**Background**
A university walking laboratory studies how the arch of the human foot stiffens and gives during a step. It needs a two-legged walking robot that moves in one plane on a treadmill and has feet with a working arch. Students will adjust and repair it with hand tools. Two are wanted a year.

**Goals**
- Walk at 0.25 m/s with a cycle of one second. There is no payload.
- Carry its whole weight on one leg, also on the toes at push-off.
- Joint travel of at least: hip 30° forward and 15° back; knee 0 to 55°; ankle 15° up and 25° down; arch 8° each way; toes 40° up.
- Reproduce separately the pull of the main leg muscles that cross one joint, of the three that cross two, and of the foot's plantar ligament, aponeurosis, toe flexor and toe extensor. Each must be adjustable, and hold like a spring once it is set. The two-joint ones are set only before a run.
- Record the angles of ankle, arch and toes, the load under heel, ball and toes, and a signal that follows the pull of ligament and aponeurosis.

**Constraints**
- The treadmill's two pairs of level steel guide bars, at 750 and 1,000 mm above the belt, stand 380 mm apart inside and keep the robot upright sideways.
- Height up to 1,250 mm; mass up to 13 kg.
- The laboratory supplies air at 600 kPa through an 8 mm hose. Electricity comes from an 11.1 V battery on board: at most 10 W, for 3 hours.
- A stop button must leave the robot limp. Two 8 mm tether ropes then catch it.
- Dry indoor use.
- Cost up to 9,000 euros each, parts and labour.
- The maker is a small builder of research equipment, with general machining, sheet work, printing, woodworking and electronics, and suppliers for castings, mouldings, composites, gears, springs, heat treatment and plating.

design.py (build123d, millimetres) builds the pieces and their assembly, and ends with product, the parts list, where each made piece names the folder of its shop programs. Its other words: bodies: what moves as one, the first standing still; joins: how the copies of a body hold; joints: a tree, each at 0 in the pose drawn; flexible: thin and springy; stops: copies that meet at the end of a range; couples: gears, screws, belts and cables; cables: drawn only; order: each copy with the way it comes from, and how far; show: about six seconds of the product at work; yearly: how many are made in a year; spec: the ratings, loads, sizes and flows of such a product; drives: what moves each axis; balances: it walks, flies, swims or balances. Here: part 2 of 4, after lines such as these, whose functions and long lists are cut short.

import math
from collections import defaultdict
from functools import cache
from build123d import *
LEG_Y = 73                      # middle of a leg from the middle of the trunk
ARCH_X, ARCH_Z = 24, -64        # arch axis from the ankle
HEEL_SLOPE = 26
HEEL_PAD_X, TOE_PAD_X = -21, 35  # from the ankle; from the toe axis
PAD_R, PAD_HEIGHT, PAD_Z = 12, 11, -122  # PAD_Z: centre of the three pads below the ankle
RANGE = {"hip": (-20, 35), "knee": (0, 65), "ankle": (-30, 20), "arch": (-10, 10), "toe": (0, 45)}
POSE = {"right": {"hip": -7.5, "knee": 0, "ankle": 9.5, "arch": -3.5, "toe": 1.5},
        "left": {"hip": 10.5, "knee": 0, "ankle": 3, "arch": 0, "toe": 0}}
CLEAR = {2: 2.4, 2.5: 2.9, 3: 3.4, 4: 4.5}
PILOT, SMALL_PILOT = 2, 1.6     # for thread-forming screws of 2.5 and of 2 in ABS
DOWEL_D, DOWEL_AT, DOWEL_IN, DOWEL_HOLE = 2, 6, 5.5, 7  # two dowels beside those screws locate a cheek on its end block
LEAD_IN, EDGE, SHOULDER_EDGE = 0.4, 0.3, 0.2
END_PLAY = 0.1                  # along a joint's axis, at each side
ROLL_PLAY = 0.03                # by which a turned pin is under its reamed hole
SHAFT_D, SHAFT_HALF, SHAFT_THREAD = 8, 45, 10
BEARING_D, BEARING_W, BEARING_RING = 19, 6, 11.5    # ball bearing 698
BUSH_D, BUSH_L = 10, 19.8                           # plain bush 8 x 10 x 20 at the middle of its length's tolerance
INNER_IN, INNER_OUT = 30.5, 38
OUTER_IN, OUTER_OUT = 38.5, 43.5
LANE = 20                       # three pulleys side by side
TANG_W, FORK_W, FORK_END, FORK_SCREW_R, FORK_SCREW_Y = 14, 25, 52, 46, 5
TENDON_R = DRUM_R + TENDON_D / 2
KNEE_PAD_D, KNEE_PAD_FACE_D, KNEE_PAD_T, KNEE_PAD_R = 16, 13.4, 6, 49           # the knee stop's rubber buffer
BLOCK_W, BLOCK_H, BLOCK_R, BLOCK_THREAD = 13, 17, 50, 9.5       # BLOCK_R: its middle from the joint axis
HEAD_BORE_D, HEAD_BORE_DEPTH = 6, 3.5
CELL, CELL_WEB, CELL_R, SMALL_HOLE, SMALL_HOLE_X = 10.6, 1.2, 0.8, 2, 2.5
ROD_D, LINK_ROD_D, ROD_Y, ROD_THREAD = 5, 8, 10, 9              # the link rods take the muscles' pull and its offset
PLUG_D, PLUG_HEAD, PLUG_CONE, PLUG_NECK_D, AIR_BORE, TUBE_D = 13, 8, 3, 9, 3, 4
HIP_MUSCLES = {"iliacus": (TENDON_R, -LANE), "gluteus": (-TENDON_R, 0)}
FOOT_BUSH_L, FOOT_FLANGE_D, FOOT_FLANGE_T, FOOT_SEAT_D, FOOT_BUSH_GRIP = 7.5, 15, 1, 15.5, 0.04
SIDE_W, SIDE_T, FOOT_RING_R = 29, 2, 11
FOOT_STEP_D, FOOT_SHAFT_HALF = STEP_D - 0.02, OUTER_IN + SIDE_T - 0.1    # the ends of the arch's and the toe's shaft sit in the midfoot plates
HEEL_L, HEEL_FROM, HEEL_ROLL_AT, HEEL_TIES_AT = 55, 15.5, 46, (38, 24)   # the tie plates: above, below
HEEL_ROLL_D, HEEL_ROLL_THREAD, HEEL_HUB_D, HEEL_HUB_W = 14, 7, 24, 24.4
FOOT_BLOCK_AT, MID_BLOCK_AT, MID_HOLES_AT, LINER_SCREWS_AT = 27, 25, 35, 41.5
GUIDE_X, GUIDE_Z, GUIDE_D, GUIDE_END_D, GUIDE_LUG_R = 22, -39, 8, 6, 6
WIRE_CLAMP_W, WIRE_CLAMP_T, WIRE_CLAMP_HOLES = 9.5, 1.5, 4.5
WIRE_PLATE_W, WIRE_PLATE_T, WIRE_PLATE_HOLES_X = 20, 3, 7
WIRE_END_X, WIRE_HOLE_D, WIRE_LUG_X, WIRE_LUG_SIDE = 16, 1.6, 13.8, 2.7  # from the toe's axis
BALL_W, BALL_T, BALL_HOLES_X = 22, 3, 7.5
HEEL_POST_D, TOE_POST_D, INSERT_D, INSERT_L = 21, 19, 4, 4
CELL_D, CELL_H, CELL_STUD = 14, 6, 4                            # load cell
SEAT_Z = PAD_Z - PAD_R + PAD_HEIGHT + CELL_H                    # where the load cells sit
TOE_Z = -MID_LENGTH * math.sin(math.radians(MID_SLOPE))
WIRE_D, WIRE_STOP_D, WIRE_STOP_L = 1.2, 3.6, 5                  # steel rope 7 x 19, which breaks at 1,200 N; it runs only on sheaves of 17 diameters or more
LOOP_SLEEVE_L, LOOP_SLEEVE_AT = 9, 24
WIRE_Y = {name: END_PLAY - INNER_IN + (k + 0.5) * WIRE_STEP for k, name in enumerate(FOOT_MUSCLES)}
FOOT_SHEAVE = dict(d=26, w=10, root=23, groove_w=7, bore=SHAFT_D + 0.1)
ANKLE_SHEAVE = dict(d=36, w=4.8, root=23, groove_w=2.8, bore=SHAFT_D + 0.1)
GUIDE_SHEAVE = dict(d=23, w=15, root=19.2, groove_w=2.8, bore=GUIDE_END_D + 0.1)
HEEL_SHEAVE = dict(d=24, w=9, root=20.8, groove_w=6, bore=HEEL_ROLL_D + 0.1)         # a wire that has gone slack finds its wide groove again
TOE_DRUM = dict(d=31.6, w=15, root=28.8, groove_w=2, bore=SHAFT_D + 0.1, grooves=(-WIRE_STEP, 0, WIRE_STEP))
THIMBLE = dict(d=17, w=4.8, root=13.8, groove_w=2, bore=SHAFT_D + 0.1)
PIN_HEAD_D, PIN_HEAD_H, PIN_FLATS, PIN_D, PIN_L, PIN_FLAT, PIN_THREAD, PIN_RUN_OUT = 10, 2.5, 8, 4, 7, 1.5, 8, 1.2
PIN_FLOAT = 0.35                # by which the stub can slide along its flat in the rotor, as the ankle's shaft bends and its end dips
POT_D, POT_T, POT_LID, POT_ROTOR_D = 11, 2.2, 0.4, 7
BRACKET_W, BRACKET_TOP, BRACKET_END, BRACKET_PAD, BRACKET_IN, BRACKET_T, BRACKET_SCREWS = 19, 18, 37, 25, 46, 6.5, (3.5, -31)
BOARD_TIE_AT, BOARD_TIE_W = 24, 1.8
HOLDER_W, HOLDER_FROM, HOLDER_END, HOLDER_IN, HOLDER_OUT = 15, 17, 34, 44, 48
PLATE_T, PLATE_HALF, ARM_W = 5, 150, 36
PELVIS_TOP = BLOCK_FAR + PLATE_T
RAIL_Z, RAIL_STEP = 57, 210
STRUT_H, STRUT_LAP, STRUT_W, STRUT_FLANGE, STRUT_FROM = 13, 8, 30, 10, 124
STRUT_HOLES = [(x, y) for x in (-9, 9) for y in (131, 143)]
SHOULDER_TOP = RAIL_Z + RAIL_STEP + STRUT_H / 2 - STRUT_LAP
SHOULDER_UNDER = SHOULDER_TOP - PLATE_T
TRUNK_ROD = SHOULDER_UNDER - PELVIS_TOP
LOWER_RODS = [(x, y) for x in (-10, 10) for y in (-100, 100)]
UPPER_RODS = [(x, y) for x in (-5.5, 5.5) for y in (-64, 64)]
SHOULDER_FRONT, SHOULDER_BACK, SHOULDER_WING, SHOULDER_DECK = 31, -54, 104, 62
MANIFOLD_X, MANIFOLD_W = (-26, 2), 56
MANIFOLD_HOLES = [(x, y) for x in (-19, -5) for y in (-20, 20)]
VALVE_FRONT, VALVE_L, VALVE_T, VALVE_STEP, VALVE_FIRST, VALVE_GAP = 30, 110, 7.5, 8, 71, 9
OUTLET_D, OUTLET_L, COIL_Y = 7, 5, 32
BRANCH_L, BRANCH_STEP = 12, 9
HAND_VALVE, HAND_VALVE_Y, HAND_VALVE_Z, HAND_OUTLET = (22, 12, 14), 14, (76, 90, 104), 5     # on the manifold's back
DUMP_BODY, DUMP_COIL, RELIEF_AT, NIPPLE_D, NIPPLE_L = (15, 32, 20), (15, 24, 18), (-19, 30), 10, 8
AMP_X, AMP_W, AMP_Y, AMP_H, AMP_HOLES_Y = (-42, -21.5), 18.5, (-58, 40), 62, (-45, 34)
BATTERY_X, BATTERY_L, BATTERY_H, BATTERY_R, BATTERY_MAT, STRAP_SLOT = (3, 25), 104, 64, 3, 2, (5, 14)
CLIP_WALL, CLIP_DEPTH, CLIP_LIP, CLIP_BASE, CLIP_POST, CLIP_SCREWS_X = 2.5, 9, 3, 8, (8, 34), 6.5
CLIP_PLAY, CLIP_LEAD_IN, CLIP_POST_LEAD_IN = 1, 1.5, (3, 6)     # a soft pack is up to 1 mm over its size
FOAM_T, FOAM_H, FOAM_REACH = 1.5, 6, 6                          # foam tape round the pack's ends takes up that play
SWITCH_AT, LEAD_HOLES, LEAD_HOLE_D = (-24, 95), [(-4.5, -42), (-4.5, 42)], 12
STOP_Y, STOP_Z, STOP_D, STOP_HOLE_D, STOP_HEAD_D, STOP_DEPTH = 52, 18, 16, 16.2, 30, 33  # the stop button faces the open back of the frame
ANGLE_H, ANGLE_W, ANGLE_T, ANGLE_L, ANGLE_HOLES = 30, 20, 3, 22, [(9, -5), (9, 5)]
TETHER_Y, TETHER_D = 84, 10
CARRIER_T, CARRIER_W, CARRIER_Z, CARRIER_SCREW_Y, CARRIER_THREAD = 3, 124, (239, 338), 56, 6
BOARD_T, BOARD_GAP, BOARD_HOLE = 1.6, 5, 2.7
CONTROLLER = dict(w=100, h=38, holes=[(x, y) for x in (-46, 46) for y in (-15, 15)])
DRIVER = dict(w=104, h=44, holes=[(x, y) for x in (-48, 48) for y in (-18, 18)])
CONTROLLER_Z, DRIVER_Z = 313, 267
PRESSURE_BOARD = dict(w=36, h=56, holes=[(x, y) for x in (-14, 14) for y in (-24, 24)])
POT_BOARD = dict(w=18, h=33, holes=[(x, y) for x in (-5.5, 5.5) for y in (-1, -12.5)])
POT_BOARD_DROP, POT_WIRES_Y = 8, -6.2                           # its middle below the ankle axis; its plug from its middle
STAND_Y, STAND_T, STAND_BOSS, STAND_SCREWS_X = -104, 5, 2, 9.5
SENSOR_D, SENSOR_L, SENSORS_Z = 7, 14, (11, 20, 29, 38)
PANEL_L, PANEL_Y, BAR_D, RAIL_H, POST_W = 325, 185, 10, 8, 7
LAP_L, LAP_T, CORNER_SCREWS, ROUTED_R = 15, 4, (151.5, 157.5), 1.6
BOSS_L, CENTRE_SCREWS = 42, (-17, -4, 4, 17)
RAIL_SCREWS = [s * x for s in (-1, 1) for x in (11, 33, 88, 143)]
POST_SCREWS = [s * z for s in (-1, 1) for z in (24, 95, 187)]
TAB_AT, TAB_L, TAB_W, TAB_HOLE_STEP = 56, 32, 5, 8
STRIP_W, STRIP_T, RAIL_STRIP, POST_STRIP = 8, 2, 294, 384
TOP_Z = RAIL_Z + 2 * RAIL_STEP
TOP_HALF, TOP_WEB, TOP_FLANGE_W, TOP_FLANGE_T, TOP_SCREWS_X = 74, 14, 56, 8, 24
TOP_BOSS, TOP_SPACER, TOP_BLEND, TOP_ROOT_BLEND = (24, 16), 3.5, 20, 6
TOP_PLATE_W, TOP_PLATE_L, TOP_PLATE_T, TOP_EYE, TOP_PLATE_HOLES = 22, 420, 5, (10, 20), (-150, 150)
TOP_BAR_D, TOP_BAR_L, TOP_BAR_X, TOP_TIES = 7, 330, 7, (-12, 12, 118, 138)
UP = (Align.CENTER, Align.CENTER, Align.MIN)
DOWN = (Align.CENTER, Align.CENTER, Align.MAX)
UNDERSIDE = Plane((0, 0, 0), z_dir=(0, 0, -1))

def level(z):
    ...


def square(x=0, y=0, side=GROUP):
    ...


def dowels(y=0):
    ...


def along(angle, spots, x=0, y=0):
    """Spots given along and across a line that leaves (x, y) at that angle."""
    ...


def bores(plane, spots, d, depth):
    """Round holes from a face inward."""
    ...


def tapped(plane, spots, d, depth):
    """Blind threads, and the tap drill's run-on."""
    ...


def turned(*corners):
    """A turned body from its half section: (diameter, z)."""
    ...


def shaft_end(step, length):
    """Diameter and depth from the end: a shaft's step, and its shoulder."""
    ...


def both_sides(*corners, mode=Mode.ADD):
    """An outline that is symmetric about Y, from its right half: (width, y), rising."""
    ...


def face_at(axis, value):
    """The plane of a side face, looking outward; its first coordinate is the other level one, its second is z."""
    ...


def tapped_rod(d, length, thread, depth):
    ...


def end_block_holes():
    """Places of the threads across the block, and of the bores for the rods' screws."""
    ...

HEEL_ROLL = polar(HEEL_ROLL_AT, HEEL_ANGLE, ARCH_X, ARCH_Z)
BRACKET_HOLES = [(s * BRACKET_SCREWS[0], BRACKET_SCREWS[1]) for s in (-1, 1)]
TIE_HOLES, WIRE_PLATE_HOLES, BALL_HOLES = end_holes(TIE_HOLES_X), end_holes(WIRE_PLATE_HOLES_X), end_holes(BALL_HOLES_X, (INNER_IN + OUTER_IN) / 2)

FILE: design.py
@cache
def make_wire_plate():
    """Lies on the toe's block, with the two sole wires hung in its wide lug; a second lies turned over under the block, with the lifting wire in its narrow one."""
    lugs = [WIRE_Y["aponeurosis"], WIRE_Y["toe flexor"]], [-WIRE_Y["toe extensor"]]
    with BuildPart() as plate:
        with BuildSketch():
            RectangleRounded(WIRE_PLATE_W, 2 * INNER_OUT, 1.5)
            for lug in lugs:  # they stand clear behind the block
                with Locations((WIRE_LUG_X - FOOT_BLOCK_AT, sum(lug) / len(lug))):
                    RectangleRounded(WIRE_PLATE_W / 2, lug[-1] - lug[0] + 2 * WIRE_LUG_SIDE, 1, align=(Align.MIN, Align.CENTER))
            with Locations(*[(WIRE_END_X - FOOT_BLOCK_AT, y) for lug in lugs for y in lug]):
                Circle(WIRE_HOLE_D / 2, mode=Mode.SUBTRACT)
            with Locations(*WIRE_PLATE_HOLES, (0, -ROD_Y), (0, ROD_Y)):
                Circle(CLEAR[2.5] / 2, mode=Mode.SUBTRACT)
            with Locations(*square(0, LANE, WIRE_CLAMP_HOLES)):
                Circle(2 / 2, mode=Mode.SUBTRACT)  # M2 for a wire clamp
        extrude(amount=WIRE_PLATE_T / 2, both=True)
    return plate.part


@cache
def make_wire_clamp():
    """Holds the spare loops on the heel; the others are free for the wires of a trial."""
    with BuildPart() as clamp:
        with BuildSketch():
            RectangleRounded(WIRE_CLAMP_W, WIRE_CLAMP_W, 1.5)
            with Locations(*square(side=WIRE_CLAMP_HOLES)):
                Circle(CLEAR[2] / 2, mode=Mode.SUBTRACT)
        extrude(amount=WIRE_CLAMP_T)
    return clamp.part


@cache
def make_ball_plate():
    with BuildPart() as plate:
        with BuildSketch():
            RectangleRounded(BALL_W, 2 * OUTER_IN, 1.5)
            with Locations(*BALL_HOLES):
                Circle(CLEAR[2.5] / 2, mode=Mode.SUBTRACT)
            Circle(3 / 2, mode=Mode.SUBTRACT)  # M3 for the load cell
        extrude(amount=BALL_T)
    return plate.part


def insert_hole(x, z):
    bores(Plane((x, 0, z), z_dir=(0, 0, -1)), [(0, 0)], INSERT_D, INSERT_L + 1.5)


@cache
def make_heel_block():
    """Its hub sits on the heel's roll, which lies along Y, and its tongue against the heel's cross block, so that it can't turn; its post carries the load cell."""
    x, z, tongue = HEEL_PAD_X - HEEL_ROLL[0], SEAT_Z - HEEL_ROLL[1], HEEL_ROLL_AT - FOOT_BLOCK_AT - BLOCK_W / 2 - 0.05
    with BuildPart() as block:
        with BuildSketch(Plane.XZ):
            Circle(HEEL_HUB_D / 2)
            Polygon(*along(HEEL_SLOPE, [(0, -BLOCK_H / 2), (tongue, -BLOCK_H / 2), (tongue, BLOCK_H / 2), (0, BLOCK_H / 2)]), align=None)
        extrude(amount=HEEL_HUB_W / 2, both=True)
        with Locations((x, 0, z)):
            Cylinder(HEEL_POST_D / 2, -z, align=UP)
        bores(face_at("y", HEEL_HUB_W / 2), [(0, 0)], HEEL_ROLL_D, HEEL_HUB_W)
        insert_hole(x, z)
    return block.part


@cache
def make_heel_roll():
    """Passes through both cheeks, whose bores take the sole wires' pull and the heel's strike; the heel plates' screws only keep it there"""
    with BuildPart() as roll:
        Cylinder((HEEL_ROLL_D - ROLL_PLAY) / 2, 2 * INNER_OUT)
        chamfer(roll.edges().filter_by(GeomType.CIRCLE), EDGE)
        for face in (level(INNER_OUT), UNDERSIDE.offset(INNER_OUT)):
            tapped(face, square(), 2.5, HEEL_ROLL_THREAD)
    return roll.part


GUIDE_JOURNAL = GUIDE_END_D - ROLL_PLAY
GUIDE_SHOULDERS = END_PLAY - INNER_IN, -WIRE_Y["toe extensor"] - GUIDE_SHEAVE["w"] / 2 - END_PLAY


@cache
def make_guide_pin():
    """Its long journal, at +Z, carries the sheave that turns the toe's lifting wire onto the instep"""
    low, high = GUIDE_SHOULDERS
    with BuildPart() as pin:
        turned((0, -INNER_OUT), (GUIDE_JOURNAL - 2 * EDGE, -INNER_OUT), (GUIDE_JOURNAL, EDGE - INNER_OUT), (GUIDE_JOURNAL, low), (GUIDE_D, low), (GUIDE_D, high),
               (GUIDE_JOURNAL, high), (GUIDE_JOURNAL, INNER_OUT - EDGE), (GUIDE_JOURNAL - 2 * EDGE, INNER_OUT), (0, INNER_OUT))
    return pin.part


@cache
def make_toe_post():
    """Z = 0 lies under the toe's lower wire plate."""
    x, high = TOE_PAD_X - FOOT_BLOCK_AT, ARCH_Z + TOE_Z - BLOCK_H / 2 - WIRE_PLATE_T - SEAT_Z
    with BuildPart() as post:
        with BuildSketch():
            RectangleRounded(BLOCK_W, 2 * ROD_Y + 9, 3)
        extrude(amount=-high + 1)
        with Locations((x, 0, 0)):
            Cylinder(TOE_POST_D / 2, high, align=DOWN)
        bores(level(0), [(0, -ROD_Y), (0, ROD_Y)], PILOT, high)
        insert_hole(x, -high)
    return post.part


@cache
def make_pad():
    """Z = 0 is the centre of its ball."""
    top = PAD_HEIGHT - PAD_R
    with BuildPart() as pad:
        with BuildSketch(Plane.XZ):
            Circle(PAD_R)
            with Locations((0, top)):
                Rectangle(PAD_R, PAD_R, align=(Align.MIN, Align.MAX), mode=Mode.INTERSECT)
        revolve(axis=Axis.Z)
        bores(level(top), [(0, 0)], INSERT_D, INSERT_L + 1.5)
    return pad.part


def sheave(d, w, root, groove_w, bore, grooves=(0,)):
    with BuildPart() as wheel:
        rim = [(x, z + s * groove_w / 2) for z in grooves for x, s in ((d, -1), (root, -1), (root, 1), (d, 1))]
        turned((bore, -w / 2), (d - 2 * EDGE, -w / 2), (d, EDGE - w / 2), *rim, (d, w / 2 - EDGE), (d - 2 * EDGE, w / 2), (bore, w / 2))
    return wheel.part


@cache
def make_foot_sheave():
    return sheave(**FOOT_SHEAVE)


@cache
def make_ankle_sheave():
    return sheave(**ANKLE_SHEAVE)


@cache
def make_guide_sheave():
    return sheave(**GUIDE_SHEAVE)


@cache
def make_heel_sheave():
    return sheave(**HEEL_SHEAVE)


@cache
def make_toe_drum():
    return sheave(**TOE_DRUM)


@cache
def make_thimble():
    """The plantar ligament's wire is looped round it, on the toe's shaft."""
    return sheave(**THIMBLE)


NECK_BORE = 4.2, PIN_RUN_OUT + 0.1  # room for the pot pin's plain neck


@cache
def make_foot_shaft():
    """Hardened and ground; its steps sit in the midfoot plates, which its end screws clamp against its shoulders"""
    half = [(0, FOOT_SHAFT_HALF)] + [(d, FOOT_SHAFT_HALF - z) for d, z in shaft_end(FOOT_STEP_D, FOOT_SHAFT_HALF - OUTER_IN)]
    with BuildPart() as shaft:
        turned(*[(d, -z) for d, z in half], *half[::-1])
        for face in (level(FOOT_SHAFT_HALF), UNDERSIDE.offset(FOOT_SHAFT_HALF)):
            tapped(face, [(0, 0)], 4, SHAFT_THREAD)
            bores(face, [(0, 0)], *NECK_BORE)
    return shaft.part


@cache
def make_pot_pin():
    """A shaft's end screw, with a flatted stub that turns the potentiometer"""
    top = PIN_HEAD_H + PIN_L
    with BuildPart() as pin:
        turned((0, -PIN_THREAD), (3, -PIN_THREAD), (4, 0.5 - PIN_THREAD), (4, 0), (PIN_HEAD_D, 0),
               (PIN_HEAD_D, PIN_HEAD_H), (PIN_D, PIN_HEAD_H), (PIN_D, top - EDGE), (PIN_D - 2 * EDGE, top), (0, top))
        with Locations(*[(0, s * (PIN_FLATS + PIN_HEAD_D) / 2, 0) for s in (-1, 1)]):
            Box(PIN_HEAD_D, PIN_HEAD_D, top, align=UP, mode=Mode.SUBTRACT)
        with Locations((0, PIN_FLAT + PIN_D / 2, PIN_HEAD_H)):
            Box(PIN_D, PIN_D, PIN_L, align=UP, mode=Mode.SUBTRACT)
        with BuildSketch(level(PIN_HEAD_H)), Locations((PIN_FLOAT, 0)):
            Rectangle(PIN_D, PIN_HEAD_D, align=(Align.MAX, Align.CENTER))
            Circle(PIN_D / 2, mode=Mode.SUBTRACT)
        extrude(amount=PIN_L, mode=Mode.SUBTRACT)
    return pin.part


POT_BOARD_HOLES = [(x, y - POT_BOARD_DROP) for x, y in POT_BOARD["holes"]]


@cache
def make_pot_bracket():
    """Stands on the foot's neck and reaches up over the ankle's shaft."""
    with BuildPart() as bracket:
        with BuildSketch(level(BRACKET_IN)) as outline:
            both_sides((BRACKET_W, -BRACKET_END), (BRACKET_W, BRACKET_TOP))
            fillet(outline.vertices().group_by(Axis.Y)[0], 6)
        extrude(amount=BRACKET_T)
        with BuildSketch(level(INNER_OUT)):
            add(outline.sketch_local)
            with Locations((0, -BRACKET_PAD)):
                Rectangle(BRACKET_W, 2 * BRACKET_END, align=(Align.CENTER, Align.MIN), mode=Mode.SUBTRACT)
        extrude(amount=BRACKET_IN - INNER_OUT)
        top = level(BRACKET_IN + BRACKET_T)
        bores(top, BRACKET_HOLES, CLEAR[2.5], BRACKET_IN + BRACKET_T - INNER_OUT)
        bores(top, POT_BOARD_HOLES, PILOT, BRACKET_T)
        bores(top, [(0, 0)], PIN_HEAD_D + 1, BRACKET_T)
        with BuildSketch(top), Locations((0, POT_WIRES_Y - POT_BOARD_DROP)):
            SlotOverall(8, 3)  # room for the plug's legs
        extrude(amount=-BRACKET_T, mode=Mode.SUBTRACT)
    return bracket.part


@cache
def make_pot_holder():
    """Covers the outer end of the arch's or the toe's shaft, with the potentiometer in a pocket."""
    with BuildPart() as holder:
        with BuildSketch(level(HOLDER_IN)):
            Circle(HOLDER_W / 2)
            both_sides((HOLDER_W, -HOLDER_END), (HOLDER_W, 0))
        extrude(amount=HOLDER_OUT - HOLDER_IN)
        with BuildSketch(level(INNER_OUT + SIDE_T)):
            both_sides((HOLDER_W, -HOLDER_END), (HOLDER_W, -HOLDER_FROM))
        extrude(amount=HOLDER_IN - INNER_OUT - SIDE_T)
        with BuildSketch(level(HOLDER_IN)):
            add(pot_outline(0.1))
        extrude(amount=POT_T, mode=Mode.SUBTRACT)
        bores(level(HOLDER_OUT), square(0, -FOOT_BLOCK_AT), CLEAR[2.5], HOLDER_OUT - INNER_OUT)
        bores(level(HOLDER_OUT), [(0, 0)], PIN_D + 1, HOLDER_OUT - HOLDER_IN)
        bores(level(HOLDER_OUT), [(0, -POT_D / 2 - 1)], 3, HOLDER_OUT - HOLDER_IN)  # for its leads
    return holder.part


# ================================================================ trunk
def arm_holes():
    return [(x, s * y) for x, y in STRUT_HOLES for s in (-1, 1)]


HIP_SCREWS = [(0, s * LEG_Y + y) for s in (-1, 1) for y in (-ROD_Y, ROD_Y)]
STAND_SCREWS = [(s * STAND_SCREWS_X, STAND_Y - STAND_T / 2) for s in (-1, 1)]
HIP_MUSCLE_HOLES = [(x, s * (LEG_Y - y)) for x, y in HIP_MUSCLES.values() for s in (-1, 1)]
AMP_SCREWS = [(x, y) for x in AMP_X for y in AMP_HOLES_Y]
CLIP_HOLES = [(s * CLIP_SCREWS_X, (BATTERY_L + CLIP_PLAY + CLIP_DEPTH) / 2) for s in (-1, 1)]
CLIP_SCREWS = [(sum(BATTERY_X) / 2 + x, s * y) for x, y in CLIP_HOLES for s in (-1, 1)]
ANGLE_SCREWS = [(SHOULDER_BACK + x, STOP_Y + y) for x, y in ANGLE_HOLES]


@cache
def make_pelvis():
    """The hips hang under it; rods, manifold and the lower struts are screwed to it."""
    with BuildPart() as plate:
        with BuildSketch() as outline:
            Rectangle(ARM_W, 2 * PLATE_HALF)
            Rectangle(2 * VALVE_FRONT, MANIFOLD_W + 8)
            fillet(outline.vertices(), 4)
        extrude(amount=PLATE_T)
        top = level(PLATE_T)
        bores(top, LOWER_RODS + MANIFOLD_HOLES, CLEAR[3], PLATE_T)
        bores(top, arm_holes() + STAND_SCREWS, CLEAR[2.5], PLATE_T)
        bores(top, HIP_SCREWS, 3, PLATE_T)  # M3
    return plate.part


@cache
def make_shoulder_plate():
    """The hip muscles hang from it; battery, amplifiers and boards stand on it. The tether that catches a fall is knotted under its two eyes."""
    with BuildPart() as plate:
        with BuildSketch() as outline:
            Rectangle(ARM_W, 2 * PLATE_HALF)
            Rectangle(2 * SHOULDER_FRONT, 2 * SHOULDER_WING)
            with Locations((SHOULDER_BACK, 0)):
                Rectangle(-SHOULDER_BACK, 2 * SHOULDER_DECK, align=(Align.MIN, Align.CENTER))
            fillet(outline.vertices(), 4)
            with Locations(*[(x - 0.5, 0) for x in BATTERY_X]):  # for the battery's strap
                RectangleRounded(*STRAP_SLOT, 1, mode=Mode.SUBTRACT)
            with Locations(SWITCH_AT):
                Circle(6.4 / 2, mode=Mode.SUBTRACT)
        extrude(amount=PLATE_T)
        top = level(PLATE_T)
        bores(top, LOWER_RODS + UPPER_RODS + MANIFOLD_HOLES[2:] + AMP_SCREWS, CLEAR[3], PLATE_T)
        bores(top, arm_holes(), CLEAR[2.5], PLATE_T)
        bores(top, HIP_MUSCLE_HOLES, CLEAR[4], PLATE_T)
        bores(top, LEAD_HOLES, LEAD_HOLE_D, PLATE_T)
        bores(top, [(0, -TETHER_Y), (0, TETHER_Y)], TETHER_D, PLATE_T)
        bores(top, CLIP_SCREWS + ANGLE_SCREWS, 2.5, PLATE_T)  # M2.5
        tapped(face_at("x", SHOULDER_FRONT), [(s * CARRIER_SCREW_Y, PLATE_T / 2) for s in (-1, 1)], 2.5, CARRIER_THREAD)
    return plate.part


@cache
def make_trunk_rod():
    return tapped_rod(ROD_D, TRUNK_ROD, 3, ROD_THREAD)


@cache
def make_battery_clip():
    """Keeps one end of the battery in place, while the strap holds it down on its rubber mat; the origin is under the battery's middle."""
    w, end, back = BATTERY_X[1] - BATTERY_X[0] + 2 * CLIP_PLAY, BATTERY_L / 2 + CLIP_PLAY, BATTERY_L / 2 + CLIP_DEPTH
    with BuildPart() as clip:
        with BuildSketch():
            both_sides((w + 2 * CLIP_WALL, BATTERY_L / 2 - CLIP_LIP), (w + 2 * CLIP_WALL, back))
            Rectangle(w, 2 * end, mode=Mode.SUBTRACT)
        extrude(amount=CLIP_BASE)
        with BuildSketch(level(CLIP_BASE)):
            Rectangle(w + 2 * CLIP_LEAD_IN, 2 * (end + CLIP_LEAD_IN))
        extrude(amount=-2 * CLIP_LEAD_IN, taper=30, mode=Mode.SUBTRACT)
        with BuildSketch(Plane.YZ):
            Polygon((end, 0), (back, 0), (back, CLIP_POST[1]), (end + CLIP_POST_LEAD_IN[0], CLIP_POST[1]), (end, CLIP_POST[1] - CLIP_POST_LEAD_IN[1]), align=None)
        extrude(amount=CLIP_POST[0] / 2, both=True)
        fillet(clip.edges().filter_by(Axis.Y).group_by(Axis.Z)[-1], 2.5)
        bores(level(CLIP_BASE), CLIP_HOLES, CLEAR[2.5], CLIP_BASE)
    return clip.part


@cache
def make_stop_bracket():
    """A length of angle; its corner lies along Y, on the shoulder plate's rear edge"""
    with BuildPart() as bracket:
        with BuildSketch(Plane.XZ):
            Polygon((0, 0), (ANGLE_W, 0), (ANGLE_W, ANGLE_T), (ANGLE_T, ANGLE_T), (ANGLE_T, ANGLE_H), (0, ANGLE_H), align=None)
        extrude(amount=ANGLE_L / 2, both=True)
        bores(level(ANGLE_T), ANGLE_HOLES, CLEAR[2.5], ANGLE_T)
        bores(face_at("x", ANGLE_T), [(0, STOP_Z)], STOP_HOLE_D, ANGLE_T)
    return bracket.part


CARRIER_HOLES = [(x, y + z) for board, z in ((CONTROLLER, CONTROLLER_Z), (DRIVER, DRIVER_Z)) for x, y in board["holes"]]
CARRIER_SCREWS = [(s * CARRIER_SCREW_Y, SHOULDER_UNDER + PLATE_T / 2) for s in (-1, 1)]


@cache
def make_carrier():
    """X runs across the trunk, Y is the height above the hip."""
    with BuildPart() as plate:
        with BuildSketch():
            with Locations((0, sum(CARRIER_Z) / 2)):
                RectangleRounded(CARRIER_W, CARRIER_Z[1] - CARRIER_Z[0], 2)
            with Locations(*CARRIER_HOLES, *CARRIER_SCREWS):
                Circle(CLEAR[2.5] / 2, mode=Mode.SUBTRACT)
        extrude(amount=CARRIER_T)
    return plate.part


def bare_board(w, h, holes, shaft=None):
    with BuildPart() as board:
        with BuildSketch():
            Rectangle(w, h)
            with Locations(*holes):
                Circle(BOARD_HOLE / 2, mode=Mode.SUBTRACT)
            if shaft:
                with Locations(shaft):
                    Circle(PIN_D / 2 + 0.5, mode=Mode.SUBTRACT)
        extrude(amount=BOARD_T)
    return board.part


@cache
def make_controller_board():
    return bare_board(**CONTROLLER)


@cache
def make_driver_board():
    return bare_board(**DRIVER)


@cache
def make_pressure_board():
    return bare_board(**PRESSURE_BOARD)


@cache
def make_pot_board():
    return bare_board(**POT_BOARD, shaft=(0, POT_BOARD_DROP))


STAND_MID = PRESSURE_BOARD["h"] / 2 + 1


@cache
def make_board_stand():
    """Holds the pressure board, and the four sensors behind it; Y is up from the pelvis"""
    w, h = PRESSURE_BOARD["w"], PRESSURE_BOARD["h"]
    with BuildPart() as stand:
        Box(w, h + 1, STAND_T, align=(Align.CENTER, Align.MIN, Align.MIN))
        spots = [(x, y + STAND_MID) for x, y in PRESSURE_BOARD["holes"]]
        with Locations(*spots):
            Cylinder(3, STAND_T + STAND_BOSS, align=UP)
        bores(level(STAND_T + STAND_BOSS), spots, PILOT, STAND_T + STAND_BOSS)
        bores(level(STAND_T), [(0, z) for z in SENSORS_Z], SENSOR_D, STAND_T)
        bores(Plane.XZ, [(s * STAND_SCREWS_X, STAND_T / 2) for s in (-1, 1)], PILOT, 9)
    return stand.part


# ================================================================ side panels: X along the rail, Y up, Z outward from the inner face
@cache
def make_rail():
    with BuildPart() as rail:
        with BuildSketch() as outline:
            Rectangle(PANEL_L, RAIL_H)
            Rectangle(BOSS_L, STRUT_H)
            fillet([v for v in outline.vertices() if abs(v.X) < BOSS_L and abs(v.Y) < RAIL_H / 2 + 1], ROUTED_R)
        extrude(amount=BAR_D)
        with Locations(*[(s * PANEL_L / 2, 0, 0) for s in (-1, 1)]):
            Box(2 * LAP_L, STRUT_H, BAR_D - LAP_T, align=UP, mode=Mode.SUBTRACT)
        bores(level(BAR_D), [(x, 0) for x in CENTRE_SCREWS] + [(s * x, 0) for x in CORNER_SCREWS for s in (-1, 1)], CLEAR[2.5], BAR_D)
        bores(face_at("y", STRUT_H / 2), [(x, BAR_D / 2) for x in RAIL_SCREWS], CLEAR[2.5], STRUT_H)
    return rail.part


POST_HOLES = [(x - PANEL_L / 2, k * RAIL_STEP) for x in CORNER_SCREWS for k in (-1, 0, 1)]
TAB_HOLES = [s * TAB_AT + (k - 1.5) * TAB_HOLE_STEP for s in (-1, 1) for k in range(4)]


@cache
def make_post():
    """Its outer edge is X = 0; three stubs lap behind the rails."""
    flush = (Align.MAX, Align.CENTER)
    with BuildPart() as post:
        with BuildSketch() as outline:
            Rectangle(POST_W, 2 * RAIL_STEP + RAIL_H, align=flush)
            with Locations(*[(0, k * RAIL_STEP) for k in (-1, 0, 1)]):
                Rectangle(LAP_L, RAIL_H, align=flush)
            with Locations((0, -TAB_AT), (0, TAB_AT)):
                Rectangle(POST_W + TAB_W, TAB_L, align=flush)
            fillet([v for v in outline.vertices() if abs(v.X + POST_W) < 0.01], ROUTED_R)
        extrude(amount=BAR_D)
        with Locations(*[(0, k * RAIL_STEP, BAR_D) for k in (-1, 0, 1)]):
            Box(2 * LAP_L, RAIL_H + 0.2, LAP_T, align=DOWN, mode=Mode.SUBTRACT)
        bores(level(BAR_D), POST_HOLES, PILOT, BAR_D)
        side = Plane.YZ
        bores(side, [(y, BAR_D / 2) for y in POST_SCREWS], CLEAR[2.5], POST_W)
        bores(Plane((-POST_W - TAB_W, 0, 0), x_dir=(0, -1, 0), z_dir=(-1, 0, 0)), [(y, BAR_D / 2) for y in TAB_HOLES], SMALL_HOLE, TAB_W)
    return post.part


def strip(length, holes):
    with BuildPart() as bar:
        with BuildSketch():
            RectangleRounded(length, STRIP_W, 1.5)
            with Locations(*[(x, 0) for x in holes]):
                Circle(CLEAR[2.5] / 2, mode=Mode.SUBTRACT)
        extrude(amount=STRIP_T)
    return bar.part


@cache
def make_rail_strip():
    return strip(RAIL_STRIP, RAIL_SCREWS)


@cache
def make_post_strip():
    return strip(POST_STRIP, POST_SCREWS)


PANEL_IN = PANEL_Y - BAR_D


def rail_flange():
    """The end of a strut that a rail is screwed to."""
    with Locations((0, PANEL_IN - STRUT_FLANGE / 2, 0)):
        Box(BOSS_L, STRUT_FLANGE, STRUT_H)
    bores(face_at("y", PANEL_IN), [(x, 0) for x in CENTRE_SCREWS], PILOT, STRUT_FLANGE + 1.5)


@cache
def make_strut():
    """From the pelvis or the shoulder plate to a rail; Y is measured from the middle of the trunk"""
    with BuildPart() as strut:
        with BuildSketch(level(-STRUT_H / 2)):
            both_sides((STRUT_W, STRUT_FROM), (STRUT_W, PANEL_IN - 2 * STRUT_FLANGE), (BOSS_L, PANEL_IN - STRUT_FLANGE))
        extrude(amount=STRUT_H)
        with Locations((0, PLATE_HALF + 0.2, STRUT_LAP - STRUT_H / 2)):
            Box(BOSS_L, PLATE_HALF, STRUT_H, align=(Align.CENTER, Align.MAX, Align.MIN), mode=Mode.SUBTRACT)
        rail_flange()
        bores(level(STRUT_H / 2), STRUT_HOLES, PILOT, STRUT_H)
    return strut.part


def blend_web(outline, root, width):
    """Where the top member's web widens, and where it meets its flange."""
    fillet([v for v in outline.vertices() if abs(v.X) < TOP_WEB / 2 + 0.01], TOP_BLEND)
    fillet([v for v in outline.vertices() if abs(abs(v.Y) - root) < 0.01 and abs(abs(v.X) - width / 2) < 0.01], TOP_ROOT_BLEND)


@cache
def make_top_strut():
    root, end = TOP_HALF + TOP_FLANGE_T, PANEL_IN - STRUT_FLANGE
    with BuildPart() as strut:
        with BuildSketch() as outline:
            both_sides((TOP_FLANGE_W, TOP_HALF), (TOP_FLANGE_W, root), (TOP_WEB + 14, root), (TOP_WEB, root + 14), (TOP_WEB, end - 14), (TOP_WEB + 14, end))
            blend_web(outline, root, TOP_WEB + 14)
        extrude(amount=STRUT_H / 2, both=True)
        rail_flange()
        bores(face_at("y", root), [(-TOP_SCREWS_X, 0), (TOP_SCREWS_X, 0)], CLEAR[2.5], TOP_FLANGE_T)
        bores(level(STRUT_H / 2), [(0, TOP_PLATE_HOLES[-1])], CLEAR[2.5], STRUT_H)
    return strut.part


TOP_DROP = TOP_Z - SHOULDER_TOP - TRUNK_ROD


@cache
def make_top_block():
    root, rod_y = TOP_HALF - TOP_FLANGE_T, UPPER_RODS[-1][1]
    with BuildPart() as block:
        with BuildSketch() as outline:
            half = [(TOP_WEB, root - 22), (TOP_BOSS[0], root - 10), (TOP_BOSS[0], root), (TOP_FLANGE_W, root), (TOP_FLANGE_W, TOP_HALF)]
            both_sides(*[(w, -y) for w, y in half[::-1]], *half)
            blend_web(outline, root, TOP_BOSS[0])
        extrude(amount=STRUT_H / 2, both=True)
        with Locations((0, -rod_y, 0), (0, rod_y, 0)):
            Box(*TOP_BOSS, TOP_DROP, align=DOWN)
        with BuildSketch(Plane.YZ):
            for s in (-1, 1):
                Polygon(*[(s * (rod_y - 36), 0), (s * (rod_y - 36), -STRUT_H / 2), (s * (rod_y - TOP_BOSS[1] / 2), -TOP_DROP), (s * rod_y, 0)][::s], align=None)
        extrude(amount=TOP_WEB / 4, both=True)
        top = level(STRUT_H / 2)
        bores(top, UPPER_RODS, CLEAR[3], STRUT_H + TOP_DROP)
        bores(top, UPPER_RODS[2:], HEAD_BORE_D + 0.5, HEAD_BORE_DEPTH)  # the rear two rods' screws pass through the top plate as well
        for s in (-1, 1):
            bores(face_at("y", s * TOP_HALF), [(-TOP_SCREWS_X, 0), (TOP_SCREWS_X, 0)], CLEAR[2.5], TOP_FLANGE_T)
    return block.part


@cache
def make_top_plate():
    """Screwed through to two of the trunk's rods, so that the robot can be lifted by it. The tether goes to the shoulder plate."""
    with BuildPart() as plate:
        with BuildSketch():
            RectangleRounded(TOP_PLATE_W, TOP_PLATE_L, 2)
            with Locations(*[(0, s * (TOP_PLATE_L / 2 - 14)) for s in (-1, 1)]):
                SlotOverall(TOP_EYE[1], TOP_EYE[0], rotation=90, mode=Mode.SUBTRACT)
            with Locations(*UPPER_RODS[:2]):
                Circle(CLEAR[3] / 2, mode=Mode.SUBTRACT)
            with Locations(*[(0, y) for y in TOP_PLATE_HOLES]):
                Circle(CLEAR[2.5] / 2, mode=Mode.SUBTRACT)
        extrude(amount=TOP_PLATE_T)
    return plate.part


@cache
def make_top_bar():
    with BuildPart() as bar:
        Cylinder(TOP_BAR_D / 2, TOP_BAR_L)
    return bar.part


# ================================================================ bought parts
HEADS = {"ISO4762": {2: (3.8, 2), 2.5: (4.5, 2.5), 3: (5.5, 3)}, "ISO7380": {2.5: (4.7, 1.4), 4: (7.6, 2.2)}, "ISO7045": {2: (4, 1.6)}, "TAPPING": {2: (3.8, 1.66), 2.5: (4.8, 2.07)}}
NUTS, WASHER_T = {2.5: (5, 2), 4: (7, 3.2), 6: (10, 3.2)}, 0.8

@cache
def screw(standard, d, length):
    wide, high = HEADS[standard][d]
    crown = {"ISO4762": [(wide, high - 0.25), (wide - 0.4, high)], "ISO7380": [(wide, 0.15 * high), (0.4 * wide, high)],
             "ISO7045": [(wide, 0.45 * high), (0.6 * wide, high)], "TAPPING": [(wide, 0.58 * high), (0.69 * wide, high)]}
    point = [(0.2 * d, -length), (d, 0.8 * d - length)] if standard == "TAPPING" else [(0.76 * d, -length), (d, 0.12 * d - length)]
    with BuildPart() as bolt:
        turned((0, -length), *point, (d, 0), (wide, 0), *crown[standard], (0, high))
    return bolt.part


@cache
def dowel(d, length):
    with BuildPart() as pin:
        Cylinder(d / 2, length, align=UP)
        chamfer(pin.edges().filter_by(GeomType.CIRCLE), d / 10)
    return pin.part


@cache
def nut(d, high=None):
    flats, high = NUTS[d][0], high or NUTS[d][1]
    with BuildPart() as hexagon:
        with BuildSketch():
            RegularPolygon(flats / 2, 6, major_radius=False)
            Circle(d / 2, mode=Mode.SUBTRACT)
        extrude(amount=high)
    return hexagon.part


@cache
def make_lock_nut():
    with BuildPart() as lock:
        add(nut(4))
        turned((4, NUTS[4][1]), (6.6, NUTS[4][1]), (5.6, 5), (4, 5))
    return lock.part


@cache
def make_foot_bush():
    """Z = 0 is its flange's outer face."""
    bore, d = SHAFT_D + 0.04, BUSH_D + FOOT_BUSH_GRIP
    with BuildPart() as bush:
        turned((bore, -FOOT_BUSH_L), (d, -FOOT_BUSH_L), (d, -FOOT_FLANGE_T), (FOOT_FLANGE_D, -FOOT_FLANGE_T), (FOOT_FLANGE_D, 0), (bore + 2 * LEAD_IN, 0), (bore, -LEAD_IN))
    return bush.part


@cache
def make_loop_sleeve():
    with BuildPart() as crimp:
        with BuildSketch():
            SlotCenterToCenter(WIRE_D, WIRE_STOP_D)
            SlotCenterToCenter(WIRE_D, WIRE_D, mode=Mode.SUBTRACT)
        extrude(amount=LOOP_SLEEVE_L / 2, both=True)
    return crimp.part


def pot_outline(play=0):
    with BuildSketch() as outline:
        Circle(POT_D / 2 + play)
        Rectangle(6 + 2 * play, POT_D / 2 + 1.5 + play, align=(Align.CENTER, Align.MAX))
    return outline.sketch


@cache
def make_pot_case():
    with BuildPart() as case:
        extrude(pot_outline(), amount=POT_T)
        bores(level(POT_T), [(0, 0)], PIN_D + 1, POT_T)
        bores(level(POT_T - POT_LID), [(0, 0)], POT_ROTOR_D + 0.1, POT_T - POT_LID)
    return case.part


@cache
def make_pot_rotor():
    with BuildPart() as rotor:
        with BuildSketch():
            Circle(POT_ROTOR_D / 2)
            Circle(PIN_D / 2 + 0.02, mode=Mode.SUBTRACT)
            with Locations((0, PIN_FLAT + 0.02)):
                Rectangle(PIN_D - 1, 1, align=(Align.CENTER, Align.MIN))
        extrude(amount=POT_T - POT_LID - 0.05)
    return rotor.part


@cache
def make_load_cell():
    with BuildPart() as cell:
        turned((0, -CELL_H - CELL_STUD), (3, -CELL_H - CELL_STUD), (3, -CELL_H), (CELL_D - 6, -CELL_H), (CELL_D - 6, 1 - CELL_H), (CELL_D, 1 - CELL_H),
               (CELL_D, 0), (3, 0), (3, CELL_STUD), (0, CELL_STUD))
    return cell.part


@cache
def make_insert():
    with BuildPart() as insert:
        turned((3, -INSERT_L), (INSERT_D, -INSERT_L), (INSERT_D, 0), (3, 0))
    return insert.part


@cache
def make_knee_pad():
    with BuildPart() as pad:
        turned((0, 0), (KNEE_PAD_D, 0), (KNEE_PAD_FACE_D, -KNEE_PAD_T), (0, -KNEE_PAD_T))
    return pad.part


VALVE_Z = [VALVE_FIRST + k * VALVE_STEP + VALVE_GAP * (k >= 10) for k in range(20)]
SUPPLY_Z = (VALVE_Z[9] + VALVE_Z[10]) / 2
GALLERY_PORTS = [(0, 0), RELIEF_AT]


@cache
def make_manifold():
    """X and Y are the trunk's, Z runs up from the pelvis; two silencers, and the supply gallery's ports for dump and relief valve, are on its back."""
    back, front = MANIFOLD_X
    z = SUPPLY_Z - PELVIS_TOP
    with BuildPart() as manifold:
        with Locations((back, 0, 0)):
            Box(front - back, MANIFOLD_W, TRUNK_ROD, align=(Align.MIN, Align.CENTER, Align.MIN))
        with Locations((front, 0, z)):
            Box(VALVE_FRONT - front - 2, VALVE_L - 2, VALVE_GAP - 1, align=(Align.MIN, Align.CENTER, Align.CENTER))
        with BuildSketch(face_at("x", back)):
            with Locations((-17, z - 30), (17, z - 30)):
                Circle(7)
        extrude(amount=14)
        bores(face_at("x", back), [(x, z + y) for x, y in GALLERY_PORTS], NIPPLE_D, NIPPLE_L + 1)
        bores(level(TRUNK_ROD), MANIFOLD_HOLES, 3, 9)
        bores(level(9), MANIFOLD_HOLES, 3, 9)
    return manifold.part


@cache
def make_valve():
    """A spool body between two coils, with a push-in outlet on port A; port B is plugged."""
    with BuildPart() as valve:
        with BuildSketch() as outline:
            half = [(MANIFOLD_X[1], VALVE_L / 2), (VALVE_FRONT - 2, VALVE_L / 2), (VALVE_FRONT - 2, COIL_Y + 8), (VALVE_FRONT, COIL_Y + 8), (VALVE_FRONT, COIL_Y - 8),
                    (VALVE_FRONT - 3, COIL_Y - 8), (VALVE_FRONT - 3, 15), (VALVE_FRONT, 15)]
            Polygon(*[(x, -y) for x, y in half], *half[::-1], align=None)
        extrude(amount=VALVE_T / 2, both=True)
        with BuildSketch(face_at("x", VALVE_FRONT)):
            Circle(OUTLET_D / 2)
            Circle(TUBE_D / 2, mode=Mode.SUBTRACT)
        extrude(amount=OUTLET_L)
    return valve.part


@cache
def make_hand_valve():
    """Its toggle fills one way, vents the other, and springs back to shut."""
    high = HAND_VALVE[2]
    with BuildPart() as valve:
        Box(*HAND_VALVE, align=UP)
        with BuildSketch(level(high)), Locations((-HAND_OUTLET, 0)):
            Circle(OUTLET_D / 2)
            Circle(TUBE_D / 2, mode=Mode.SUBTRACT)
        extrude(amount=OUTLET_L)
        with Locations((HAND_OUTLET, 0, high)):
            Cone(1.3, 1.8, 12, align=UP)
    return valve.part


@cache
def make_dump_valve():
    """Stands between the compressor's hose and the gallery, which it vents through its silencer whenever its coil is off."""
    _, high, deep = DUMP_BODY
    with BuildPart() as valve:
        Box(*DUMP_BODY, align=UP)
        with Locations((0, high / 2, deep / 2)):
            Box(*DUMP_COIL, align=(Align.CENTER, Align.MIN, Align.CENTER))
        with Locations((0, -high / 2 - 7, deep / 2)):
            Cylinder(5, 14, rotation=(90, 0, 0))
        turned((0, -NIPPLE_L), (NIPPLE_D, -NIPPLE_L), (NIPPLE_D, 0), (14, 0), (14, deep + 14), (8, deep + 14), (8, deep + 2), (0, deep + 2))
    return valve.part


@cache
def make_relief_valve():
    with BuildPart() as valve:
        turned((0, -NIPPLE_L), (NIPPLE_D, -NIPPLE_L), (NIPPLE_D, 0), (14, 0), (14, 7), (12, 8), (12, 26), (0, 26))
    return valve.part


def branch_mouths(ways):
    return [(k - (ways - 1) / 2) * BRANCH_STEP for k in range(ways)]


@cache
def make_branch(ways):
    """Its stem plugs into a valve's outlet."""
    with BuildPart() as branch:
        with BuildSketch():
            SlotCenterToCenter((ways - 1) * BRANCH_STEP, OUTLET_D)
        extrude(amount=BRANCH_L)
        Cylinder(TUBE_D / 2, OUTLET_L, align=DOWN)
        bores(level(BRANCH_L), [(x, 0) for x in branch_mouths(ways)], TUBE_D, BRANCH_L / 2)
    return branch.part


AMP_JACK_Y = AMP_Y[0] + 12


@cache
def make_amplifier():
    """Slotted case with the socket for its supply plug on top."""
    with BuildPart() as amp:
        with Locations((0, AMP_Y[0], 0)):
            Box(AMP_W, AMP_Y[1] - AMP_Y[0], AMP_H, align=(Align.CENTER, Align.MIN, Align.MIN))
        with BuildSketch(face_at("y", AMP_Y[0])):
            with Locations((0, AMP_H / 2 + 2)), GridLocations(1, 4.8, 1, 6):
                Rectangle(11, 2)
        extrude(amount=-8, mode=Mode.SUBTRACT)
        bores(level(7), [(0, y) for y in AMP_HOLES_Y], 3, 7)
        bores(level(AMP_H), [(0, AMP_JACK_Y)], 5, 8)
    return amp.part


@cache
def make_jack_plug():
    with BuildPart() as plug:
        turned((0, -8), (5, -8), (5, 0), (8, 0), (8, 13), (6, 14), (5, 23), (0, 23))
    return plug.part


@cache
def make_battery():
    with BuildPart() as battery:
        with Locations((0, 0, BATTERY_MAT)):
            Box(BATTERY_X[1] - BATTERY_X[0], BATTERY_L, BATTERY_H - BATTERY_MAT, align=UP)
        fillet(battery.edges().filter_by(Axis.Z), BATTERY_R)
    return battery.part


@cache
def make_battery_mat():
    with BuildPart() as mat:
        Box(BATTERY_X[1] - BATTERY_X[0] - 2, BATTERY_L - 2, BATTERY_MAT, align=UP)
    return mat.part


@cache
def make_battery_foam():
    w = BATTERY_X[1] - BATTERY_X[0]
    with BuildPart() as foam:
        with BuildSketch(level(BATTERY_MAT)):
            RectangleRounded(w + 2 * FOAM_T, BATTERY_L + 2 * FOAM_T, BATTERY_R + FOAM_T)
            RectangleRounded(w, BATTERY_L, BATTERY_R, mode=Mode.SUBTRACT)
            with Locations((0, BATTERY_L / 2)):
                Rectangle(2 * w, 2 * FOAM_REACH, mode=Mode.INTERSECT)
        extrude(amount=FOAM_H)
    return foam.part


@cache
def make_grommet():
    bore, rim = LEAD_HOLE_D - 3, LEAD_HOLE_D + 2.5
    with BuildPart() as grommet:
        half = [(bore, PLATE_T / 2 + 1.5), (rim - 1.5, PLATE_T / 2 + 1.5), (rim, PLATE_T / 2), (LEAD_HOLE_D, PLATE_T / 2)]
        turned(*[(d, -z) for d, z in half], *half[::-1])
    return grommet.part


@cache
def make_battery_strap():
    w = BATTERY_X[1] - BATTERY_X[0]
    with BuildPart() as strap:
        with BuildSketch(Plane.XZ):
            with Locations((0, (BATTERY_H - PLATE_T) / 2)):
                RectangleRounded(w + 2, BATTERY_H + PLATE_T + 2, 1)
                Rectangle(w, BATTERY_H + PLATE_T, mode=Mode.SUBTRACT)
        extrude(amount=STRAP_SLOT[1] / 2 - 1.5, both=True)
    return strap.part


@cache
def make_switch():
    with BuildPart() as switch:
        with Locations((0, 0, -PLATE_T)):
            Box(13, 8, 10, align=DOWN)
        with Locations(*[(s * 3, 0, -PLATE_T - 10) for s in (-1, 1)]):
            Box(2, 0.8, 4, align=DOWN)
        turned((0, -PLATE_T), (6, -PLATE_T), (6, 4), (2.7, 4), (3.3, 13), (0, 14))
    return switch.part


@cache
def make_stop_switch():
    """Z = 0 is the bracket's face."""
    body = 5 - STOP_DEPTH
    with BuildPart() as switch:
        turned((0, body), (STOP_D - 1, body), (STOP_D - 1, -10), (STOP_D, -10), (STOP_D, 0), (STOP_D + 4, 0), (STOP_D + 4, 6), (14, 6), (14, 11),
               (STOP_HEAD_D, 12), (STOP_HEAD_D, 16), (STOP_HEAD_D - 5, 19), (12, 21), (0, 21))
        with Locations(*[(s * 3, 0, body) for s in (-1, 1)]):
            Box(0.8, 2.8, 5, align=DOWN)
    return switch.part


@cache
def make_sensor():
    with BuildPart() as sensor:
        turned((0, STAND_T), (SENSOR_D, STAND_T), (SENSOR_D, 0), (SENSOR_D + 1.5, 0), (SENSOR_D + 1.5, -SENSOR_L), (TUBE_D, -SENSOR_L),
               (TUBE_D, 6 - SENSOR_L), (0, 6 - SENSOR_L))
    return sensor.part


def tie_round(inside, width):
    with BuildPart() as tie:
        with BuildSketch(Plane.XZ):
            Polygon(*inside, align=None)
            offset(amount=0.9)
            Polygon(*inside, align=None, mode=Mode.SUBTRACT)
        extrude(amount=width / 2, both=True)
    return tie.part


@cache
def make_cable_tie():
    """Drawn tight round the top plate and the bar on it."""
    half, r = TOP_PLATE_W / 2, TOP_BAR_D / 2
    return tie_round([(-half, 0), (half, 0), (half, TOP_PLATE_T + r + 1), (TOP_BAR_X + r / 2, TOP_PLATE_T + 2 * r), (TOP_BAR_X - r / 2, TOP_PLATE_T + 2 * r), (-half, TOP_PLATE_T)], 2.5)


@cache
def make_board_tie():
    """Drawn tight round the ankle's board and its bracket."""
    half, top = BRACKET_W / 2, BRACKET_T + BOARD_T
    return tie_round([(-half, 0), (half, 0), (half, top), (-half, top)], BOARD_TIE_W)


# ================================================================ layout: where each copy stands, what it moves with, and when it goes in
PLACES, BODIES = defaultdict(list), defaultdict(list, trunk=[])
ORDER, JOINS, JOINTS, COUPLES, STOPS, DRIVES, CABLES, FORKS = [], [], [], [], [], [], [], []
TUBE, BRAID, RED, BLACK = "#9dc0e8 plastic", "#1c1a19 fabric", "#8c1a28 plastic", "black plastic"


def pitch(angle):
    """Swings what hangs down forward, and what points forward up."""
    return Rot(0, -angle, 0)


SIDE = {-1: Rot(90, 0, 0), 1: Rot(0, 0, 180) * Rot(90, 0, 0)}  # Z outward, Y up
FRONT = {1: Plane.YZ.location, -1: Rot(0, 0, 180) * Plane.YZ.location}  # Z forward or back, Y up
FLIP = Rot(180, 0, 0)


def normal(place):
    return Plane(place).z_dir


class Link:
    """A body with its own frame: x forward, y toward the other leg, z up."""

    def __init__(self, body, frame, inward=1):
        self.body, self.frame, self.inward = body, frame, inward

    def at(self, x=0, y=0, z=0):
        return self.frame * Pos(x, y * self.inward, z)

    def way(self, x, y, z):
        return (self.at(x, y, z).position - self.frame.position).normalized()

    def __call__(self, x, y, z, heading=None):
        """A point on a cable's way."""
        return self.body, self.at(x, y, z).position, heading and self.way(*heading)


def copy(piece, body, place):
    PLACES[piece].append(place)
    BODIES[body].append(f"{piece}-{len(PLACES[piece])}")
    return BODIES[body][-1]


class Bench:
    """The steps that build one group."""

    def __init__(self, group=None):
        self.name, self.steps = group, [] if group else ORDER

    def step(self, names, way=None, travel=40, **words):
        self.steps.append({"put": names, **({"from": way, "travel": travel} if way else {}), **words})
        return names

    def put(self, piece, link, places, way=None, travel=40, **words):
        places = places if isinstance(places, list) else [places]
        return self.step([copy(piece, link.body, place) for place in places], way, travel, **words)

    def fit(self, piece, link, face, spots=((0, 0),), z=0, travel=40, sign=1):
        """Copies that stand on a face, and come in square to it."""
        return self.put(piece, link, [face * Pos(x, y, z) for x, y in spots], normal(face) * sign, travel)

    def done(self):
        ORDER.append({"group": self.name, "steps": self.steps})
        return ["@" + self.name]


def cable(d, finish, *points):
    through = []
    for k, (body, spot, heading) in enumerate(points):
        legs = [b[1] - a[1] for a, b in zip(points[max(k - 1, 0):k + 1], points[max(k, 1):k + 2])]
        heading = heading or sum((leg.normalized() for leg in legs), Vector()).normalized()
        through.append([body, [round(v, 2) for v in spot], [round(v, 3) for v in heading]])
    CABLES.append({"d": d, "finish": finish, "through": through})


def stray(k, n=0):
    """Between -1 and 1: loose tubes and wires don't lie alike."""
    return math.sin(2.4 * k + 1.7 * n + 0.9 * k * n)


def hinge(side, name, parent, child, sign=1):
    low, high = RANGE[name]
    JOINTS.append({"name": f"{side} {name}", "type": "hinge", "on": parent.body, "moves": child.body, "at": child.frame.position,
                   "axis": [0, -sign, 0], "range": [low - POSE[side][name], high - POSE[side][name]]})


def bearing(bench, face, holder, shaft, cheek):
    place = face * Pos(0, 0, INNER_OUT - BEARING_W)
    outer, inner = copy("Bearing 698 outer ring", holder.body, place), copy("Bearing 698 inner ring", shaft.body, place)
    bench.step([outer, inner], normal(face), 20)
    JOINS.append([outer, cheek, "press"])


def dowel_block(bench, link, face, block, spots=dowels(-BLOCK_R), piece="Dowel 2x20"):
    """The cheeks are slid over these, so that their bores come into line."""
    JOINS.extend([pin, *block, "press"] for pin in bench.fit(piece, link, face, spots, INNER_IN - DOWEL_IN, 15))


def pulleys(bench, link, end, lanes, piece="Pulley", screw_side=1):
    """Their forks straddle the end block, and are screwed to it once the shaft is in; end has the joint axis for its origin and the link below it."""
    names = []
    for lane in lanes:
        bushed, place = Bench(f"{piece.lower()} {len(PLACES[piece]) + 1} with its bush"), end * Pos(0, lane * link.inward, 0) * SIDE[-1]
        names += bushed.put(piece, link, place)
        JOINS.append([*bushed.fit("Bush", link, place, z=-BUSH_L / 2, travel=25), names[-1], "press"])
        bench.step(bushed.done(), normal(end), 70)
    spots = [(y * link.inward * screw_side, -FORK_SCREW_R) for y, _ in end_block_holes()[0] if any(abs(y - lane) == FORK_SCREW_Y for lane in lanes)]
    FORKS.append((link, end * FRONT[screw_side], spots))
    return names


# ---------------------------------------------------------------- muscles
# At 600 kPa the leg's braid, Ø11 at 20 degrees, pulls 690 N at full length, 430 N at half stroke and 200 N at the full stroke of 25 %, where it has swollen to Ø22.8.
# The foot's, Ø9, pulls 462, 288 and 134 N and swells to Ø18.7.
# That stroke covers each joint's range; a muscle that crosses several joints goes slack where all are at its short end.
LEG_FORCE, FOOT_FORCE = (430, 690), (288, 462)  # rated, peak


def wire_r(wheel):
    return (wheel["root"] + WIRE_D) / 2


ANKLE_ARM, SHEAVE_ARM, TOE_ARM = wire_r(ANKLE_SHEAVE), wire_r(FOOT_SHEAVE), wire_r(TOE_DRUM)
LIGAMENT_ARM, APONEUROSIS_ARM = 32, 38           # these two span the arch from the heel's sheaves to the toe's axis
LIGAMENT_SHARE, FLEXOR_SHARE = 0.8, 0.93         # what the sheaves' friction leaves of their pull
# name: length between the bindings with all joints at zero; for each joint, mm that the lower end rises a radian; the same for the upper end.
# The toe's extensor and flexor pass the ankle on one side and the arch on opposite sides, so that as a pair they work the toe and the arch alone;
# ligament and aponeurosis pass behind the ankle, where they help it to push off.
MUSCLES = {"iliacus": (101, {"hip": TENDON_R}, None), "gluteus": (95, {"hip": -TENDON_R}, None),
           "vastus": (85, {"knee": -TENDON_R}, None), "popliteus": (110, {"knee": TENDON_R}, None),
           "rectus femoris": (75, {"knee": -TENDON_R}, {"hip": -TENDON_R}), "hamstrings": (95, {"knee": TENDON_R}, {"hip": TENDON_R}),
           "tibialis": (82, {"ankle": TENDON_R}, None), "soleus": (100, {"ankle": -TENDON_R}, None),
           "gastrocnemius": (102, {"ankle": -TENDON_R}, {"knee": -TENDON_R}),
           "toe extensor": (93, {"toe": TOE_ARM, "arch": SHEAVE_ARM, "ankle": ANKLE_ARM}, None),
           "toe flexor": (76, {"toe": -TOE_ARM, "arch": -SHEAVE_ARM, "ankle": ANKLE_ARM}, None),
           "aponeurosis": (79, {"toe": -TOE_ARM, "arch": -APONEUROSIS_ARM, "ankle": -ANKLE_ARM}, None),
           "plantar ligament": (92, {"arch": -LIGAMENT_ARM, "ankle": -ANKLE_ARM}, None)}
EXTENDED = ("iliacus", "gluteus", "tibialis")
# Air ports look away from their link, but for these: degrees from forward toward the other leg
PORTS = {("right", "iliacus"): 90, ("left", "iliacus"): 90, ("right", "gluteus"): 0, ("left", "gluteus"): 0, ("right", "tibialis"): 90,
         **{(side, name): angle for side in POSE for name, angle in (("toe extensor", -55), ("toe flexor", -25), ("plantar ligament", 215))}}
# Muscle, moment arm, degrees a second. A joint's drive names and rates its main muscle alone; its opponent and the two-joint muscles pull too
MAIN_MUSCLE = {"hip": ("iliacus", TENDON_R, 200), "knee": ("vastus", TENDON_R, 300), "ankle": ("soleus", TENDON_R, 200),
               "arch": ("plantar ligament", LIGAMENT_SHARE * LIGAMENT_ARM, 200), "toe": ("toe flexor", FLEXOR_SHARE * TOE_ARM, 300)}
ENDS = {}  # (side, muscle): the upper end's link and its binding's height, then the lower end's


def stroke(follows, pose=defaultdict(int)):
    """The lowest and the highest that an end comes, from where it is in that pose."""
    return [sum(pick(math.radians(arm) * (limit - pose[joint]) for limit in RANGE[joint]) for joint, arm in follows.items()) for pick in (min, max)]


def muscle_end(side, name, link, spot, follows):
    """An end that its tendon moves: a body that slides along the link. Gives it, and how far it has risen in this pose."""
    # A lower end has no guide, and swings into line with its tendon or wire; it is drawn plumb under its anchor
    end = Link(f"{side} {name}", link.frame, link.inward)
    JOINTS.append({"name": end.body, "type": "slide", "on": link.body, "moves": end.body, "at": link.at(*spot).position, "axis": link.way(0, 0, 1),
                   "range": stroke(follows, POSE[side])})
    # A foot muscle's end follows every joint that its wire passes, and its range allows for them all; it is coupled to the first alone
    joint, arm = next(iter(follows.items()))
    COUPLES.append({"follows": end.body, "drive": f"{side} {joint}", "ratio": math.radians(arm), "cable": True})
    return end, sum(math.radians(arm) * POSE[side][joint] for joint, arm in follows.items())
